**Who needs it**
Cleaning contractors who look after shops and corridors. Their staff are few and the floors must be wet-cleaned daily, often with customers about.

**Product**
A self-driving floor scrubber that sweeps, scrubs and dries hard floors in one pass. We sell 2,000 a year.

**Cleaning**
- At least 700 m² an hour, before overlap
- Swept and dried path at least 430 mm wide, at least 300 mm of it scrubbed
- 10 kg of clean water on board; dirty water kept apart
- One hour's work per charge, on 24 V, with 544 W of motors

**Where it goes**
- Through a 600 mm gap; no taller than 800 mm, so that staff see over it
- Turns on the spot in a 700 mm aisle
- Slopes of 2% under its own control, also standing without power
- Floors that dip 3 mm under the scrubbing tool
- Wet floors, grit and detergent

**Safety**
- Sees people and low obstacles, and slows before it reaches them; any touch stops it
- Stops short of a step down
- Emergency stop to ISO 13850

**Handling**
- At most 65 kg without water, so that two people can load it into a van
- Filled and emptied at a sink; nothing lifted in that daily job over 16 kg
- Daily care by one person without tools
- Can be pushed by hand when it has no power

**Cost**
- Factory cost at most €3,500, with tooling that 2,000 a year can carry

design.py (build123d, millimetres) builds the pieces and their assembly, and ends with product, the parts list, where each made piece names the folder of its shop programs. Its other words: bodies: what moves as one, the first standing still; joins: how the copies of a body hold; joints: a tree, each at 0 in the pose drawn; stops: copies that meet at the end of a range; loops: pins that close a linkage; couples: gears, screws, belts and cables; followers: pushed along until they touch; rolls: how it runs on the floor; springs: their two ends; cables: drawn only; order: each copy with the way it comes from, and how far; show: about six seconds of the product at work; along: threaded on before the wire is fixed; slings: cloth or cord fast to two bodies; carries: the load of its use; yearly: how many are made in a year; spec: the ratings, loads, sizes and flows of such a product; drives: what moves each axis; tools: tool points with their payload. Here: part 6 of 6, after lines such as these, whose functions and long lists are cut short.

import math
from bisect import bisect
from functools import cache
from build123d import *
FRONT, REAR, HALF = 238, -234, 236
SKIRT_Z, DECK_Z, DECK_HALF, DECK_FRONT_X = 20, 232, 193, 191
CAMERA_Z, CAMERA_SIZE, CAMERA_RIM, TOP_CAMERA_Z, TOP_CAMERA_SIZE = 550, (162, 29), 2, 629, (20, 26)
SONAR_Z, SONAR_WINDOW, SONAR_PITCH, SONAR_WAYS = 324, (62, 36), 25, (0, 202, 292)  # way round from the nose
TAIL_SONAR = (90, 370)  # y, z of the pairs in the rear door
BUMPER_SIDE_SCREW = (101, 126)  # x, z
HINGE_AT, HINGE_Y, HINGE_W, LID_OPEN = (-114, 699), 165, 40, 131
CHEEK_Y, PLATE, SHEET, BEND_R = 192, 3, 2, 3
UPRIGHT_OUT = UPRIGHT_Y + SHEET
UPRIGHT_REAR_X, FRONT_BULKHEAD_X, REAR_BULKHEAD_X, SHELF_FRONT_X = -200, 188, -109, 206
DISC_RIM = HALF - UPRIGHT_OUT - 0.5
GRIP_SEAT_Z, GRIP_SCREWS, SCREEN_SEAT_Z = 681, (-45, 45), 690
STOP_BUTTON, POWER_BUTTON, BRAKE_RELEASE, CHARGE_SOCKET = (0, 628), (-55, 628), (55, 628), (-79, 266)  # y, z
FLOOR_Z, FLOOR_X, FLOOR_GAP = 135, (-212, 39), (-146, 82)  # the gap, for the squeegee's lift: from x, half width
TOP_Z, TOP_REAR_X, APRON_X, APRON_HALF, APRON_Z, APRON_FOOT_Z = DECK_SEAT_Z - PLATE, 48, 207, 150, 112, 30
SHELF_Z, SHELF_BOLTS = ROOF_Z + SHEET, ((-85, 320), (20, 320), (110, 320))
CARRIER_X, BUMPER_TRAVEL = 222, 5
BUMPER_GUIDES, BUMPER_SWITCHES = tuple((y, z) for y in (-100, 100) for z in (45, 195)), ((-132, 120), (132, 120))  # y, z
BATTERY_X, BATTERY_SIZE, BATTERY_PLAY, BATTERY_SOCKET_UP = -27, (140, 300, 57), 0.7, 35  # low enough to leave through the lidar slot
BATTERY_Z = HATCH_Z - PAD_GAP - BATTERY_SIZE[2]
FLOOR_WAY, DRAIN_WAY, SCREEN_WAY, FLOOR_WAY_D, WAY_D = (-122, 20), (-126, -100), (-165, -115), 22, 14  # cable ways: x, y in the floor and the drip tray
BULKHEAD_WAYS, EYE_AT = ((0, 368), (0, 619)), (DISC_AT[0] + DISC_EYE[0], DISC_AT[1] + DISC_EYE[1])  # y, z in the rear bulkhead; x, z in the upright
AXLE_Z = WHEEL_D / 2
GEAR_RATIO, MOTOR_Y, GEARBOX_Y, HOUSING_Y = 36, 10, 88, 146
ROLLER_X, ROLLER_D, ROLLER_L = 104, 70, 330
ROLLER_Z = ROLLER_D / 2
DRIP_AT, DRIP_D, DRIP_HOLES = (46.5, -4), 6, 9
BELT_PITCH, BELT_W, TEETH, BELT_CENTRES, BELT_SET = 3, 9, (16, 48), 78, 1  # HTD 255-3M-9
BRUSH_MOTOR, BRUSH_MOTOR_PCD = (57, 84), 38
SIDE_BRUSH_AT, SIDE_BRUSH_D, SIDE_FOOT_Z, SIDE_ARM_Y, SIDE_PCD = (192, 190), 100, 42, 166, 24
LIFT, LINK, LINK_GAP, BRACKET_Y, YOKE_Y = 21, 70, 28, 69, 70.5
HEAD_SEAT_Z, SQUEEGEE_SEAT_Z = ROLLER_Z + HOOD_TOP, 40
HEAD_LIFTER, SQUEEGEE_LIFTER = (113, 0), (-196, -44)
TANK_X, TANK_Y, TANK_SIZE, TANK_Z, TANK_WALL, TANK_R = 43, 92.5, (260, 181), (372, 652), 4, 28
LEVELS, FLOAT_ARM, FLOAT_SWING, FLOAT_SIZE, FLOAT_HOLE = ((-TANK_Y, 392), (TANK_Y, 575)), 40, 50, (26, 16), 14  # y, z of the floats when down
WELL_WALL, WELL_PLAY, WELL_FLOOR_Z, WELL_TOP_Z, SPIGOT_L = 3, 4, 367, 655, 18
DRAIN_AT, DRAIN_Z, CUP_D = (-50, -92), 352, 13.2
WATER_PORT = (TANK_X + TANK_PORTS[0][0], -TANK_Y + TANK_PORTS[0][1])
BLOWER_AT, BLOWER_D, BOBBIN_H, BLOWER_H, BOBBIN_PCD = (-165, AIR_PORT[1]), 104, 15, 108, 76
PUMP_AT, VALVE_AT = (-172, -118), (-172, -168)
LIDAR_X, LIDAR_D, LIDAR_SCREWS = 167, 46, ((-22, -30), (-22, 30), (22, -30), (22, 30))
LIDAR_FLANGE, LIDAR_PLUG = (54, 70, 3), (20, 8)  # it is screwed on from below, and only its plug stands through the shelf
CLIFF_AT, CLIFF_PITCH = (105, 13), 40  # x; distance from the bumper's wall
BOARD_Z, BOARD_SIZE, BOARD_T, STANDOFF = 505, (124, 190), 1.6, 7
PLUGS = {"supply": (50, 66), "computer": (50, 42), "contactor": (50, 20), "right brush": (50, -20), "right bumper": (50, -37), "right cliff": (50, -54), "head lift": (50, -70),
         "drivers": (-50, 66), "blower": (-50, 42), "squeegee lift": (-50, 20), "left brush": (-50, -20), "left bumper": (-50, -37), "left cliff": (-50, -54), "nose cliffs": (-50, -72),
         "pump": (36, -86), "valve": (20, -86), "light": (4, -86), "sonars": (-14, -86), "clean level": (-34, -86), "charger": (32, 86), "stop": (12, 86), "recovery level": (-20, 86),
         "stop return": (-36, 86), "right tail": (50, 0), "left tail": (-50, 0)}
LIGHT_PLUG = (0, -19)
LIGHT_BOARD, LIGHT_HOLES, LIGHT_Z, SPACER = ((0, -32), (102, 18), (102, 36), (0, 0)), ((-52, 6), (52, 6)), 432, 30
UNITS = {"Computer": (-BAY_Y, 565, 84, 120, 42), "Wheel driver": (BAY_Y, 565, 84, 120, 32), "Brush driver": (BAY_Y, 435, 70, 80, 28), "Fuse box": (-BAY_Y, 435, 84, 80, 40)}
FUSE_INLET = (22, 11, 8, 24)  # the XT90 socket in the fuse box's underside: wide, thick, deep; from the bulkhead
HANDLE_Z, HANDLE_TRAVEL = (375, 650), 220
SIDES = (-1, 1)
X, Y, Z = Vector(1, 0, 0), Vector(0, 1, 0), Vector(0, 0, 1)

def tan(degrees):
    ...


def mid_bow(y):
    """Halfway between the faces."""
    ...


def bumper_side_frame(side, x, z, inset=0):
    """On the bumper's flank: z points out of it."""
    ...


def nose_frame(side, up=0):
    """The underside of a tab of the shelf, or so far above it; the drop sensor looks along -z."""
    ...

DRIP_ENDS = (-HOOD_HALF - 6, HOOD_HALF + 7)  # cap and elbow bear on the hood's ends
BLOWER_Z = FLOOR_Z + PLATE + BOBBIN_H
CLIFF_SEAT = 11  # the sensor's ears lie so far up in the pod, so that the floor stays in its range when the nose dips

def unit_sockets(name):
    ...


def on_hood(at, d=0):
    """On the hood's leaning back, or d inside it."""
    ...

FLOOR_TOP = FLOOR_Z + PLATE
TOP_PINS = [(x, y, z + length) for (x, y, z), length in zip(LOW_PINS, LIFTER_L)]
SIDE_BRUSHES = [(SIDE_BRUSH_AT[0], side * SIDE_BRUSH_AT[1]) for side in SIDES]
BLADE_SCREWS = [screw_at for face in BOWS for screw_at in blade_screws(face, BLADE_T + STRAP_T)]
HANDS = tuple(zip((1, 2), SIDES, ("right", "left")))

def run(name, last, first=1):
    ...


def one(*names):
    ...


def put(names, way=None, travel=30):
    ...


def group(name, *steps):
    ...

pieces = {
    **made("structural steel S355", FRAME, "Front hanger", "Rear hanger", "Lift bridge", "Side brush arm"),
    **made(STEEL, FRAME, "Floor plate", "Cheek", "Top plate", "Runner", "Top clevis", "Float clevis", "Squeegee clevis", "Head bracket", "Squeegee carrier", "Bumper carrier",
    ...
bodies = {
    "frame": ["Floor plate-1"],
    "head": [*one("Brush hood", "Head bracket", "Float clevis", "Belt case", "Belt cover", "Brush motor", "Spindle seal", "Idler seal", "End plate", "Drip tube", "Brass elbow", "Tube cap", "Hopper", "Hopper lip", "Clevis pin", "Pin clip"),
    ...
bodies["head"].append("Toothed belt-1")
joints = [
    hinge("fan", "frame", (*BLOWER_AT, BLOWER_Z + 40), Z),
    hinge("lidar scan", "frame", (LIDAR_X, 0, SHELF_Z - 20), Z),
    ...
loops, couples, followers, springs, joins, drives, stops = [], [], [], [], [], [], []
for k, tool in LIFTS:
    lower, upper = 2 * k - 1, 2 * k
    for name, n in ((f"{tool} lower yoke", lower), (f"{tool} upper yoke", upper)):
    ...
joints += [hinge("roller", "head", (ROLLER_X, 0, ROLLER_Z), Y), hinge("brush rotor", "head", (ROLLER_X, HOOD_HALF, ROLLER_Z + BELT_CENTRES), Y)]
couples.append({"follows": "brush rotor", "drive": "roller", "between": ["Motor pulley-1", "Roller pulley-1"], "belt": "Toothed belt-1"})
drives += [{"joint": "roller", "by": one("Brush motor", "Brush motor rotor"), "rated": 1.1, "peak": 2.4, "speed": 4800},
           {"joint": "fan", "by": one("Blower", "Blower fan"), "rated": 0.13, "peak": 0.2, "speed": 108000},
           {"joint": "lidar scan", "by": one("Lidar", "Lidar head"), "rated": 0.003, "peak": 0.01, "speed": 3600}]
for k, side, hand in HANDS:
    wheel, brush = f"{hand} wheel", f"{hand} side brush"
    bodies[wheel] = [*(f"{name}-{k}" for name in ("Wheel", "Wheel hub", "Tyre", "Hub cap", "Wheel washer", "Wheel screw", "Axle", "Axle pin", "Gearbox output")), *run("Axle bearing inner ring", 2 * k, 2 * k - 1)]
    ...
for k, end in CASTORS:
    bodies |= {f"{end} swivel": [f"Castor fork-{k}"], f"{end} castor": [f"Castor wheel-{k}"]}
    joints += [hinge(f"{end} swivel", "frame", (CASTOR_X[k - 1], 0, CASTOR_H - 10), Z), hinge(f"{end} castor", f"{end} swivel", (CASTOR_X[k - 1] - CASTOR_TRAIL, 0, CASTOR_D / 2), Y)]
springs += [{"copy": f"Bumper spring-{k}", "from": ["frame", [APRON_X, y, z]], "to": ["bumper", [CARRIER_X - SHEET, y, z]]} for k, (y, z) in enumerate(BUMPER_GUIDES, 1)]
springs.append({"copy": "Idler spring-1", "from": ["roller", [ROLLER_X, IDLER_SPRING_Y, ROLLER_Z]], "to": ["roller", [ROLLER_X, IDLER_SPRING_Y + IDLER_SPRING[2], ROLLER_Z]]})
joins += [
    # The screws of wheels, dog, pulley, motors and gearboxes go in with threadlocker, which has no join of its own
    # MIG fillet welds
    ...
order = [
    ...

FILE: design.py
    # squeegee, rear covers, bumper and wheels
    group("squeegee unit", put("Squeegee body-1"), put("Front blade-1", X), put("Front strap-1", X), put("Rear blade-1", -X), put("Rear strap-1", -X),
          *(put(f"Blade screw-{k}", -way, 15) for k, (_, way) in enumerate(BLADE_SCREWS, 1)), put("Mop carrier-1", Z), put(run("Guide roller", 2), Z), put(run("Roller pivot", 2), Z), put("Mop-1", -Z, 50)),
    put("@squeegee unit", -Z, 70), put(run("Squeegee knob", 2), Z, 18),
    group("tail", put("Rear cover-1"), put(one("Silencer", "Exhaust gasket"), X), put("Charge socket-1", -X), put("Socket nut-1", X)), put("@tail", -X, 60),
    group("hood", put("Hood-1"), *(step for name, nut, at in (("Stop button", "Stop button nut", STOP_BUTTON), ("Power button", "Power button nut", POWER_BUTTON), ("Brake release", "Release nut", BRAKE_RELEASE))
                                   for out in [Plane(on_hood(at)).z_dir] for step in (put(f"{name}-1", out, 50), put(f"{nut}-1", -out, 45)))),
    put("@hood", -X, 120), group("door", put("Rear door-1"), *(put(f"@sonar {k}", -X) for k in (6, 7))), put("@door", -X, 60), put(run("Rear screw", 12), -X, 40), put(run("Back rest", 2), -X), put(run("Rest screw", 2), -X, 50),
    *(group(f"{hand} pod", put(f"Cliff pod-{k}"), put(f"Cliff sensor-{k}", -Z), put(run("Cliff screw", 2 * k, 2 * k - 1), -Z)) for k, _, hand in HANDS),
    group("bumper shell", put("Bumper-1"), *(step for k, side, hand in HANDS for step in (put(f"@{hand} pod", -Z), put(f"Arch trim-{k}", -side * Y)))), put("@bumper shell", X, 250), put(run("Bumper screw", 5), X),
    *(step for k, side, hand in HANDS for step in (
        put(f"Bumper screw-{5 + k}", bumper_side_frame(side, *BUMPER_SIDE_SCREW).z_dir),
        group(f"{hand} tyred wheel", put(f"Wheel hub-{k}"), put(f"Wheel-{k}", side * Y), put(f"Tyre-{k}", side * Y, 40)), put(f"@{hand} tyred wheel", side * Y, 40), put(f"Wheel washer-{k}", side * Y), put(f"Wheel screw-{k}", side * Y),
        put(f"Hub cap-{k}", side * Y))),
]

# Rails: battery 24 V 31 Ah (21 to 29.4 V), by two 6 mm2 wires and through the fuse box's 40 A fuse. The charger is a plug-in unit outside the robot; its socket, 29.4 V 10 A, leads by
#   2 x 1.5 mm2 to the pack's charge fuse and management board. The plug grounds the socket's inhibit pin, which holds the contactor off and tells the controller.
#   24 V drives, 31 A at their peaks, behind the contactor: wheel driver (2 x 5 A, fuse 15 A, 1.5 mm2), brush driver (8 A, fuse 10 A, 1 mm2), blower (12.5 A, fuse 20 A, 2.5 mm2; the board sets its speed).
#   The stop button has two channels, each in a cable and plug of its own. One feeds the contactor's coil and the board's motor rail. The other grounds the wheel driver's torque-off input
#   and the enables of the coil's, pump's and valve's switches. The controller reads both, and the contactor's mirror contact, and does not restart while they disagree.
#   The brake release on the hood opens both resistor loops, with or without supply, and its third contact keeps the driver from driving. The robot then walks by its handle with 20 N, or about 50 N
#   with the tools down; it tips at 70 N. The controller raises both tools before it shuts down.
#   24 V board, 5.5 A at its peaks, fuse 7.5 A, 0.75 mm2, through the power button: two lifts (0.6 A each) and two side brushes (0.5 A each) on H-bridges that limit their current;
#   pump, valve, contactor coil and light on low-side switches with 5 V gate drive. The pump's switch is pulsed, so that it lays 120 ml/min.
#   12 V 3 A, from the board's 60 V regulator, 2.1 A drawn: light, the 5 V rail, computer, and through it the touchscreen and, at 5 V by USB, the lidar and three cameras.
#   5 V 1 A, from the 12 V rail: seven ultrasonic pairs (CAN), four drop sensors, two bumper switches, two Hall switches for the floats. 3.3 V: the board's controller.
#   Lidar, camera and sonars slow the robot to a crawl before the bumper can touch; it backs only along its own track, so no drop sensor looks behind, and at no more than 0.05 m/s.
#   The wheel motors' encoders and the brush motor's Hall sensors go to their drivers in the motor cables; the drivers and the computer hang on the board's CAN bus.
# Each cable holds all the cores of its run; its plugs, and the ties that hold it to the frame, are left off
def cable(d, *corners, finish="black rubber"):
    """A cable through corners (x, y, z) or (x, y, z, body), each rounded to four diameters."""
    points, through = [Vector(*tuple(c)[:3]) for c in corners], []
    for k, (corner, here) in enumerate(zip(corners, points)):
        body = (*corner, "frame")[3]
        legs = [b - a for a, b in zip(points, points[1:])][max(k - 1, 0):k + 1]
        room = min(leg.length * (0.95 if k + n in (1, len(points) - 1) else 0.48) for n, leg in enumerate(legs))
        run = min(max(4 * d * tan(legs[0].get_angle(legs[-1]) / 2), d), room) if len(legs) > 1 else 0
        through += [[body, [round(v, 1) for v in here + leg.normalized() * run * (2 * n - 1)], [round(v, 3) for v in leg.normalized()]] for n, leg in enumerate(legs)]
    return {"d": d, "finish": finish, "through": through}


def plug(name, x):
    """From a connector of the control board out to the plane x."""
    u, v = PLUGS[name]
    return [(REAR_BULKHEAD_X - PLATE - STANDOFF - BOARD_T, -u, BOARD_Z + v), (x, -u, BOARD_Z + v)]


def socket(name, k, x):
    """From a unit's socket out to the plane x."""
    (y, z, _, _, depth), (u, v) = UNITS[name], unit_sockets(name)[k]
    return [(REAR_BULKHEAD_X - PLATE - depth + 6, y - u, z + v), (x, y - u, z + v)]


def channel(side, z, y=174):
    """Down the rear bay and forward beside the battery."""
    return [(-150, side * (y - 10), 150 + z), (-126, side * y, z), (52, side * y, z)]


def under_well(y, x):
    return [(-160, y, 338), (x, y, 338)]


def behind(place, depth, x):
    """From the back of a button or socket on to the plane x."""
    back = (place * Pos(0, 0, -depth)).position
    return [back, (x, back.Y, back.Z)]


BATTERY_SOCKET = (BATTERY_X - BATTERY_SIZE[0] / 2 + 8, BATTERY_Z + BATTERY_SOCKET_UP)  # x, z
INLET = (REAR_BULKHEAD_X - PLATE - FUSE_INLET[3], UNITS["Fuse box"][0], UNITS["Fuse box"][1] - UNITS["Fuse box"][3] / 2 + FUSE_INLET[2])
POWER, WATER = "orange rubber", "white plastic"
cables = [
    # supply
    *(cable(5.5, (BATTERY_SOCKET[0], dy - 62, BATTERY_SOCKET[1]), (INLET[0], dy - 62, BATTERY_SOCKET[1]), (INLET[0], dy - 62, 300 + dy), (INLET[0], INLET[1] + dy, 362 + dy), (INLET[0], INLET[1] + dy, INLET[2]), finish=finish)
      for dy, finish in ((-5, "red rubber"), (5, "black rubber"))),
    cable(8, (BATTERY_SOCKET[0], CHARGE_SOCKET[0], BATTERY_SOCKET[1]), (-172, CHARGE_SOCKET[0], BATTERY_SOCKET[1]), (-172, *CHARGE_SOCKET), (REAR + 24, *CHARGE_SOCKET), finish=POWER),
    cable(3, *plug("charger", -196), (-196, -52, 400), (-190, CHARGE_SOCKET[0], CHARGE_SOCKET[1] + 7), (REAR + 24, CHARGE_SOCKET[0], CHARGE_SOCKET[1] + 7)),
    cable(8, *socket("Fuse box", 0, -207), (-207, 0, 400), (-200, 143, 450), *socket("Wheel driver", 2, -200)[::-1], finish=POWER),
    cable(7, *socket("Fuse box", 1, -186), (-186, -125, 352), (-192, 110, 352), *socket("Brush driver", 2, -192)[::-1], finish=POWER),
    cable(9, *socket("Fuse box", 2, -215), (-215, -120, 335), (-210, 56, 325), (-210, 56, 195), (BLOWER_AT[0] - 24, BLOWER_AT[1] - 24, 195), finish=POWER),
    cable(6, *socket("Fuse box", 3, -194), (-194, -150, 470), (-190, -90, 540), (-165, POWER_BUTTON[0], 585), *behind(on_hood(POWER_BUTTON), 28, -165)[::-1], finish=POWER),
    cable(6, *plug("supply", -158), *behind(on_hood(POWER_BUTTON), 28, -158)[::-1], finish=POWER),
    cable(5, *plug("stop", -152), *behind(on_hood(STOP_BUTTON), 42, -152)[::-1], finish="yellow rubber"),
    cable(4, *plug("stop return", -160), *behind(on_hood(STOP_BUTTON), 42, -160)[::-1], finish="yellow rubber"),
    cable(6, *socket("Wheel driver", 1, -192), (-192, 150, 565), (-152, 110, 600), *behind(on_hood(BRAKE_RELEASE), 42, -152)[::-1], finish=POWER),
    cable(4, *plug("contactor", -155), (-164, -100, 478), (-168, -173, 450), *socket("Fuse box", 4, -168)[::-1]),
    # bus and motors
    cable(5, *plug("computer", -180), *socket("Computer", 0, -180)[::-1]),
    cable(4, *plug("drivers", -165), *socket("Wheel driver", 5, -165)[::-1]),
    cable(4, *socket("Wheel driver", 0, -160), *socket("Brush driver", 0, -160)[::-1]),
    cable(3, *plug("blower", -202), (-202, 50, 205), (BLOWER_AT[0] - 17, BLOWER_AT[1] - 29.5, 205)),
    *(cable(7, *socket("Wheel driver", k, x), (x, y, 400), (FLOOR_WAY[0], y, 320), (FLOOR_WAY[0], y, 100), (-60, side * (MOTOR_Y + 7), AXLE_Z), (-27, side * (MOTOR_Y + 7), AXLE_Z))
      for side, k, x, y in ((-1, 4, -174, 16), (1, 3, -183, 24))),
    cable(8, *socket("Brush driver", 1, -172), (-172, 160, 335), (-128, 175, 282), *channel(1, 209)[1:], (ROLLER_X, 100, 190, "head"), (ROLLER_X, 100, ROLLER_Z + BELT_CENTRES + BRUSH_MOTOR[0] / 2, "head")),
    cable(3, *plug("head lift", -152), (-152, -60, 380), *channel(-1, 212), (HEAD_LIFTER[0], -80, 192), (HEAD_LIFTER[0], -34, 192, "head actuator")),
    cable(3, *plug("squeegee lift", -190), (SQUEEGEE_LIFTER[0], -20, 250), (SQUEEGEE_LIFTER[0], -20, TOP_PINS[1][2] - 8, "squeegee actuator")),
    *(cable(3, *plug(f"{hand} brush", -156), (-156, side * 60, 374), *channel(side, 203), (160, side * 180, 196), (*SIDE_BRUSHES[k - 1], 150), (*SIDE_BRUSHES[k - 1], SIDE_FOOT_Z + PLATE + 68)) for k, side, hand in HANDS),
    cable(3, *plug("pump", -146), (-146, PUMP_AT[1], 280), (-146, PUMP_AT[1], FLOOR_TOP + 39)),
    cable(3, *plug("valve", -172), (*VALVE_AT, 290), (*VALVE_AT, FLOOR_TOP + 46)),
    # sensors and light
    *(cable(3, *plug(f"{hand} bumper", -160), (-160, side * 60, 368), *channel(side, 198), (150, side * 132, 196), (162, *BUMPER_SWITCHES[k - 1]), (APRON_X - PLATE - 22, *BUMPER_SWITCHES[k - 1])) for k, side, hand in HANDS),
    *(cable(3, *plug(f"{hand} cliff", -164), (-164, side * 60, 362), *channel(side, 193), (156, side * 178, 186), (156, side * 186, 150), (150, side * 217, 130, "bumper"), (CLIFF_AT[0], side * 219, 75, "bumper"),
            (CLIFF_AT[0], side * 219, SKIRT_Z + CLIFF_SEAT + 9, "bumper")) for _, side, hand in HANDS),
    *(cable(3, *plug("nose cliffs", -150), *under_well(y, 170), nose_frame(side, 42).origin, nose_frame(side, SHEET + 10.5).origin) for side, y in ((-1, -56), (1, 30))),
    cable(3, *plug("clean level", -145), (-145, *BULKHEAD_WAYS[0]), (-100, *BULKHEAD_WAYS[0]), (-93, -50, LEVELS[0][1]), (-92.5, LEVELS[0][0] + 13, LEVELS[0][1])),
    cable(3, *plug("recovery level", -145), (-145, *BULKHEAD_WAYS[1]), (-99, *BULKHEAD_WAYS[1]), (-96, 50, LEVELS[1][1]), (-95.5, LEVELS[1][0] - 13, LEVELS[1][1])),
    cable(3, *plug("light", -160), *under_well(-32, 198), (198, 0, LIGHT_Z + LIGHT_PLUG[1]), (FRONT_BULKHEAD_X + SPACER, 0, LIGHT_Z + LIGHT_PLUG[1])),
    cable(3, *plug("sonars", -160), *under_well(16, 130), (188, 0, 338), (201, 0, SONAR_Z), (218, 0, SONAR_Z)),
    *(cable(3, (218, side * 3, SONAR_Z), (193.5, side * 3, SONAR_Z), (194, side * 40, SONAR_Z + 14), (186, side * 172, SONAR_Z + 14), (207, side * 187, SONAR_Z)) for side in SIDES),
    *(cable(3, (207, side * 187, SONAR_Z), (192, side * 177, SONAR_Z), (174, side * 201, SONAR_Z), (152, side * 202, SONAR_Z), (143, side * 208, SONAR_Z)) for side in SIDES),
    *(cable(3, *plug(f"{hand} tail", -196), (-196, side * TAIL_SONAR[0], TAIL_SONAR[1]), (REAR + 20, side * TAIL_SONAR[0], TAIL_SONAR[1])) for _, side, hand in HANDS),
    cable(4, *socket("Computer", 1, -178), (-178, -130, 480), (-178, -40, 400), *under_well(-40, 202), (202, -36, 470), (202, -36, CAMERA_Z - CAMERA_SIZE[1] / 2)),
    cable(3, *socket("Computer", 2, -184), (-184, -140, 476), (-184, -46, 394), *under_well(-46, 194), (194, -40, 455), (194, -92, 485), (191, -92, 574), (190.5, 0, 574), (190.5, 0, TOP_CAMERA_Z - TOP_CAMERA_SIZE[1] / 2)),
    cable(3, *socket("Computer", 3, -172), (-172, -148, 484), (-172, -18, 420), (-160, -18, 324), (110, -18, 324), (LIDAR_X, 0, 324), (LIDAR_X, 0, SHELF_Z + LIDAR_PLUG[1])),
    cable(3, *socket("Computer", 4, -178), (-178, -182, 470), (-170, -182, 341), (EYE_AT[0], -187, 341), (EYE_AT[0], -187, EYE_AT[1]), (EYE_AT[0], -UPRIGHT_OUT - DISC_RIM + 26, EYE_AT[1])),
    cable(4, *socket("Computer", 5, -178), (*SCREEN_WAY, 630), (*SCREEN_WAY, 682), (-120, -112, 666), (-97, -95, 664), (-98, -50, 688), (-97, 10, 662), (-98, 70, 688, "lid"), (-96, 130, 666, "lid"),
          (-55, 130, 666, "lid"), (-30, 60, 666, "lid"), (-30, 60, SCREEN_SEAT_Z - 2, "lid")),  # its waves are the lid's slack
    cable(6, (*WATER_PORT, WELL_FLOOR_Z - SPIGOT_L - 14), (*WATER_PORT, 311), (-140, -118, 311), (PUMP_AT[0] - 22, PUMP_AT[1] + 9, 225), (PUMP_AT[0] - 22, PUMP_AT[1] + 9, FLOOR_TOP + 54), finish=WATER),
    cable(6, (PUMP_AT[0] - 22, PUMP_AT[1] - 9, FLOOR_TOP + 54), (PUMP_AT[0] - 22, PUMP_AT[1] - 9, 225), (-222, -156, 225), (-222, -158, FLOOR_TOP + 13), (VALVE_AT[0] - 22, VALVE_AT[1], FLOOR_TOP + 13), finish=WATER),
    cable(6, (VALVE_AT[0] + 22, VALVE_AT[1], FLOOR_TOP + 13), (-125, VALVE_AT[1], FLOOR_TOP + 13), (-90, VALVE_AT[1], 180), (58, VALVE_AT[1], 180), (58, 140, 184), (146, 168, 180),
          (ROLLER_X + DRIP_AT[0], DRIP_ENDS[1] + 7.5, 100, "head"), (ROLLER_X + DRIP_AT[0], DRIP_ENDS[1] + 7.5, ROLLER_Z + DRIP_AT[1] + 15, "head"), finish=WATER),
    # the well's drain, a 10 x 8 tube, ends ahead of the squeegee
    cable(10, (*DRAIN_AT, DRAIN_Z), (*DRAIN_AT, 319), (*DRAIN_WAY, 319), (*DRAIN_WAY, FLOOR_Z - 25), finish=WATER),
]

product = {
    "name": "Autonomous floor scrubber robot",
    "yearly": 2000,
    "pieces": pieces, "bodies": bodies, "joins": joins, "joints": joints, "loops": loops, "couples": couples, "followers": followers, "springs": springs, "drives": drives, "cables": cables, "order": order,
    "stops": [{"joint": "bumper", "at": 0, "between": ["Bumper bush-1", "Bumper guide-1"]}, {"joint": "bumper", "at": BUMPER_TRAVEL, "between": ["Bumper carrier-1", "Buffer-1"]},
              {"joint": "lid", "at": 0, "between": ["Lid rim-1", "Tank well-1"]}, {"joint": "lid", "at": LID_OPEN, "between": ["Lid rim-1", "Hood-1"]}, {"joint": "handle", "at": HANDLE_TRAVEL, "between": ["Handle-1", "Handle guide-1"]}, *stops],
    "slings": [["Suction hose-1", "frame", "squeegee"]],  # a hose that bends with the lift and never comes taut
    "rolls": {"along": list(X), "wheels": [["right wheel", "Tyre-1"], ["left wheel", "Tyre-2"], ["front castor", "Castor wheel-1"], ["rear castor", "Castor wheel-2"]]},
    "tools": [{"on": "Tank well-1", "at": [TANK_X, 0, 500], "payload_kg": 10}],
    "carries": [{"on": ["Tank well-1"], "newtons": 110}],
    "show": [{"move": {"head lift": LIFT, "squeegee lift": LIFT, "lidar scan": 360}, "seconds": 0.8}, {"light": True, "seconds": 0.3}, {"move": {"head lift": 0, "squeegee lift": 0, "lidar scan": 720}, "seconds": 0.8},
             {"move": {"roll": 450, "roller": 1440, "right side brush": 720, "left side brush": 720, "fan": 3600, "lidar scan": 2160}, "seconds": 2.6, "steady": True},
             {"move": {"head lift": LIFT, "squeegee lift": LIFT, "lid": 100}, "seconds": 1}, {"move": {"tanks": 200}, "seconds": 0.8}, {"move": {"tanks": 0}, "seconds": 0.6}, {"move": {"lid": 0, "head lift": 0, "squeegee lift": 0}, "seconds": 0.8}],
    "spec": {"grams": 56000, "size": [None, 500, 700], "volts": 24, "watts": 544, "run_hours": 1,
             "flows": [{"of": "air", "bar": 0.08, "in": [*mid_bow(0), SQUEEGEE_SEAT_Z], "out": [*BLOWER_AT, BLOWER_Z + BLOWER_H], "bore": 15}]},
}
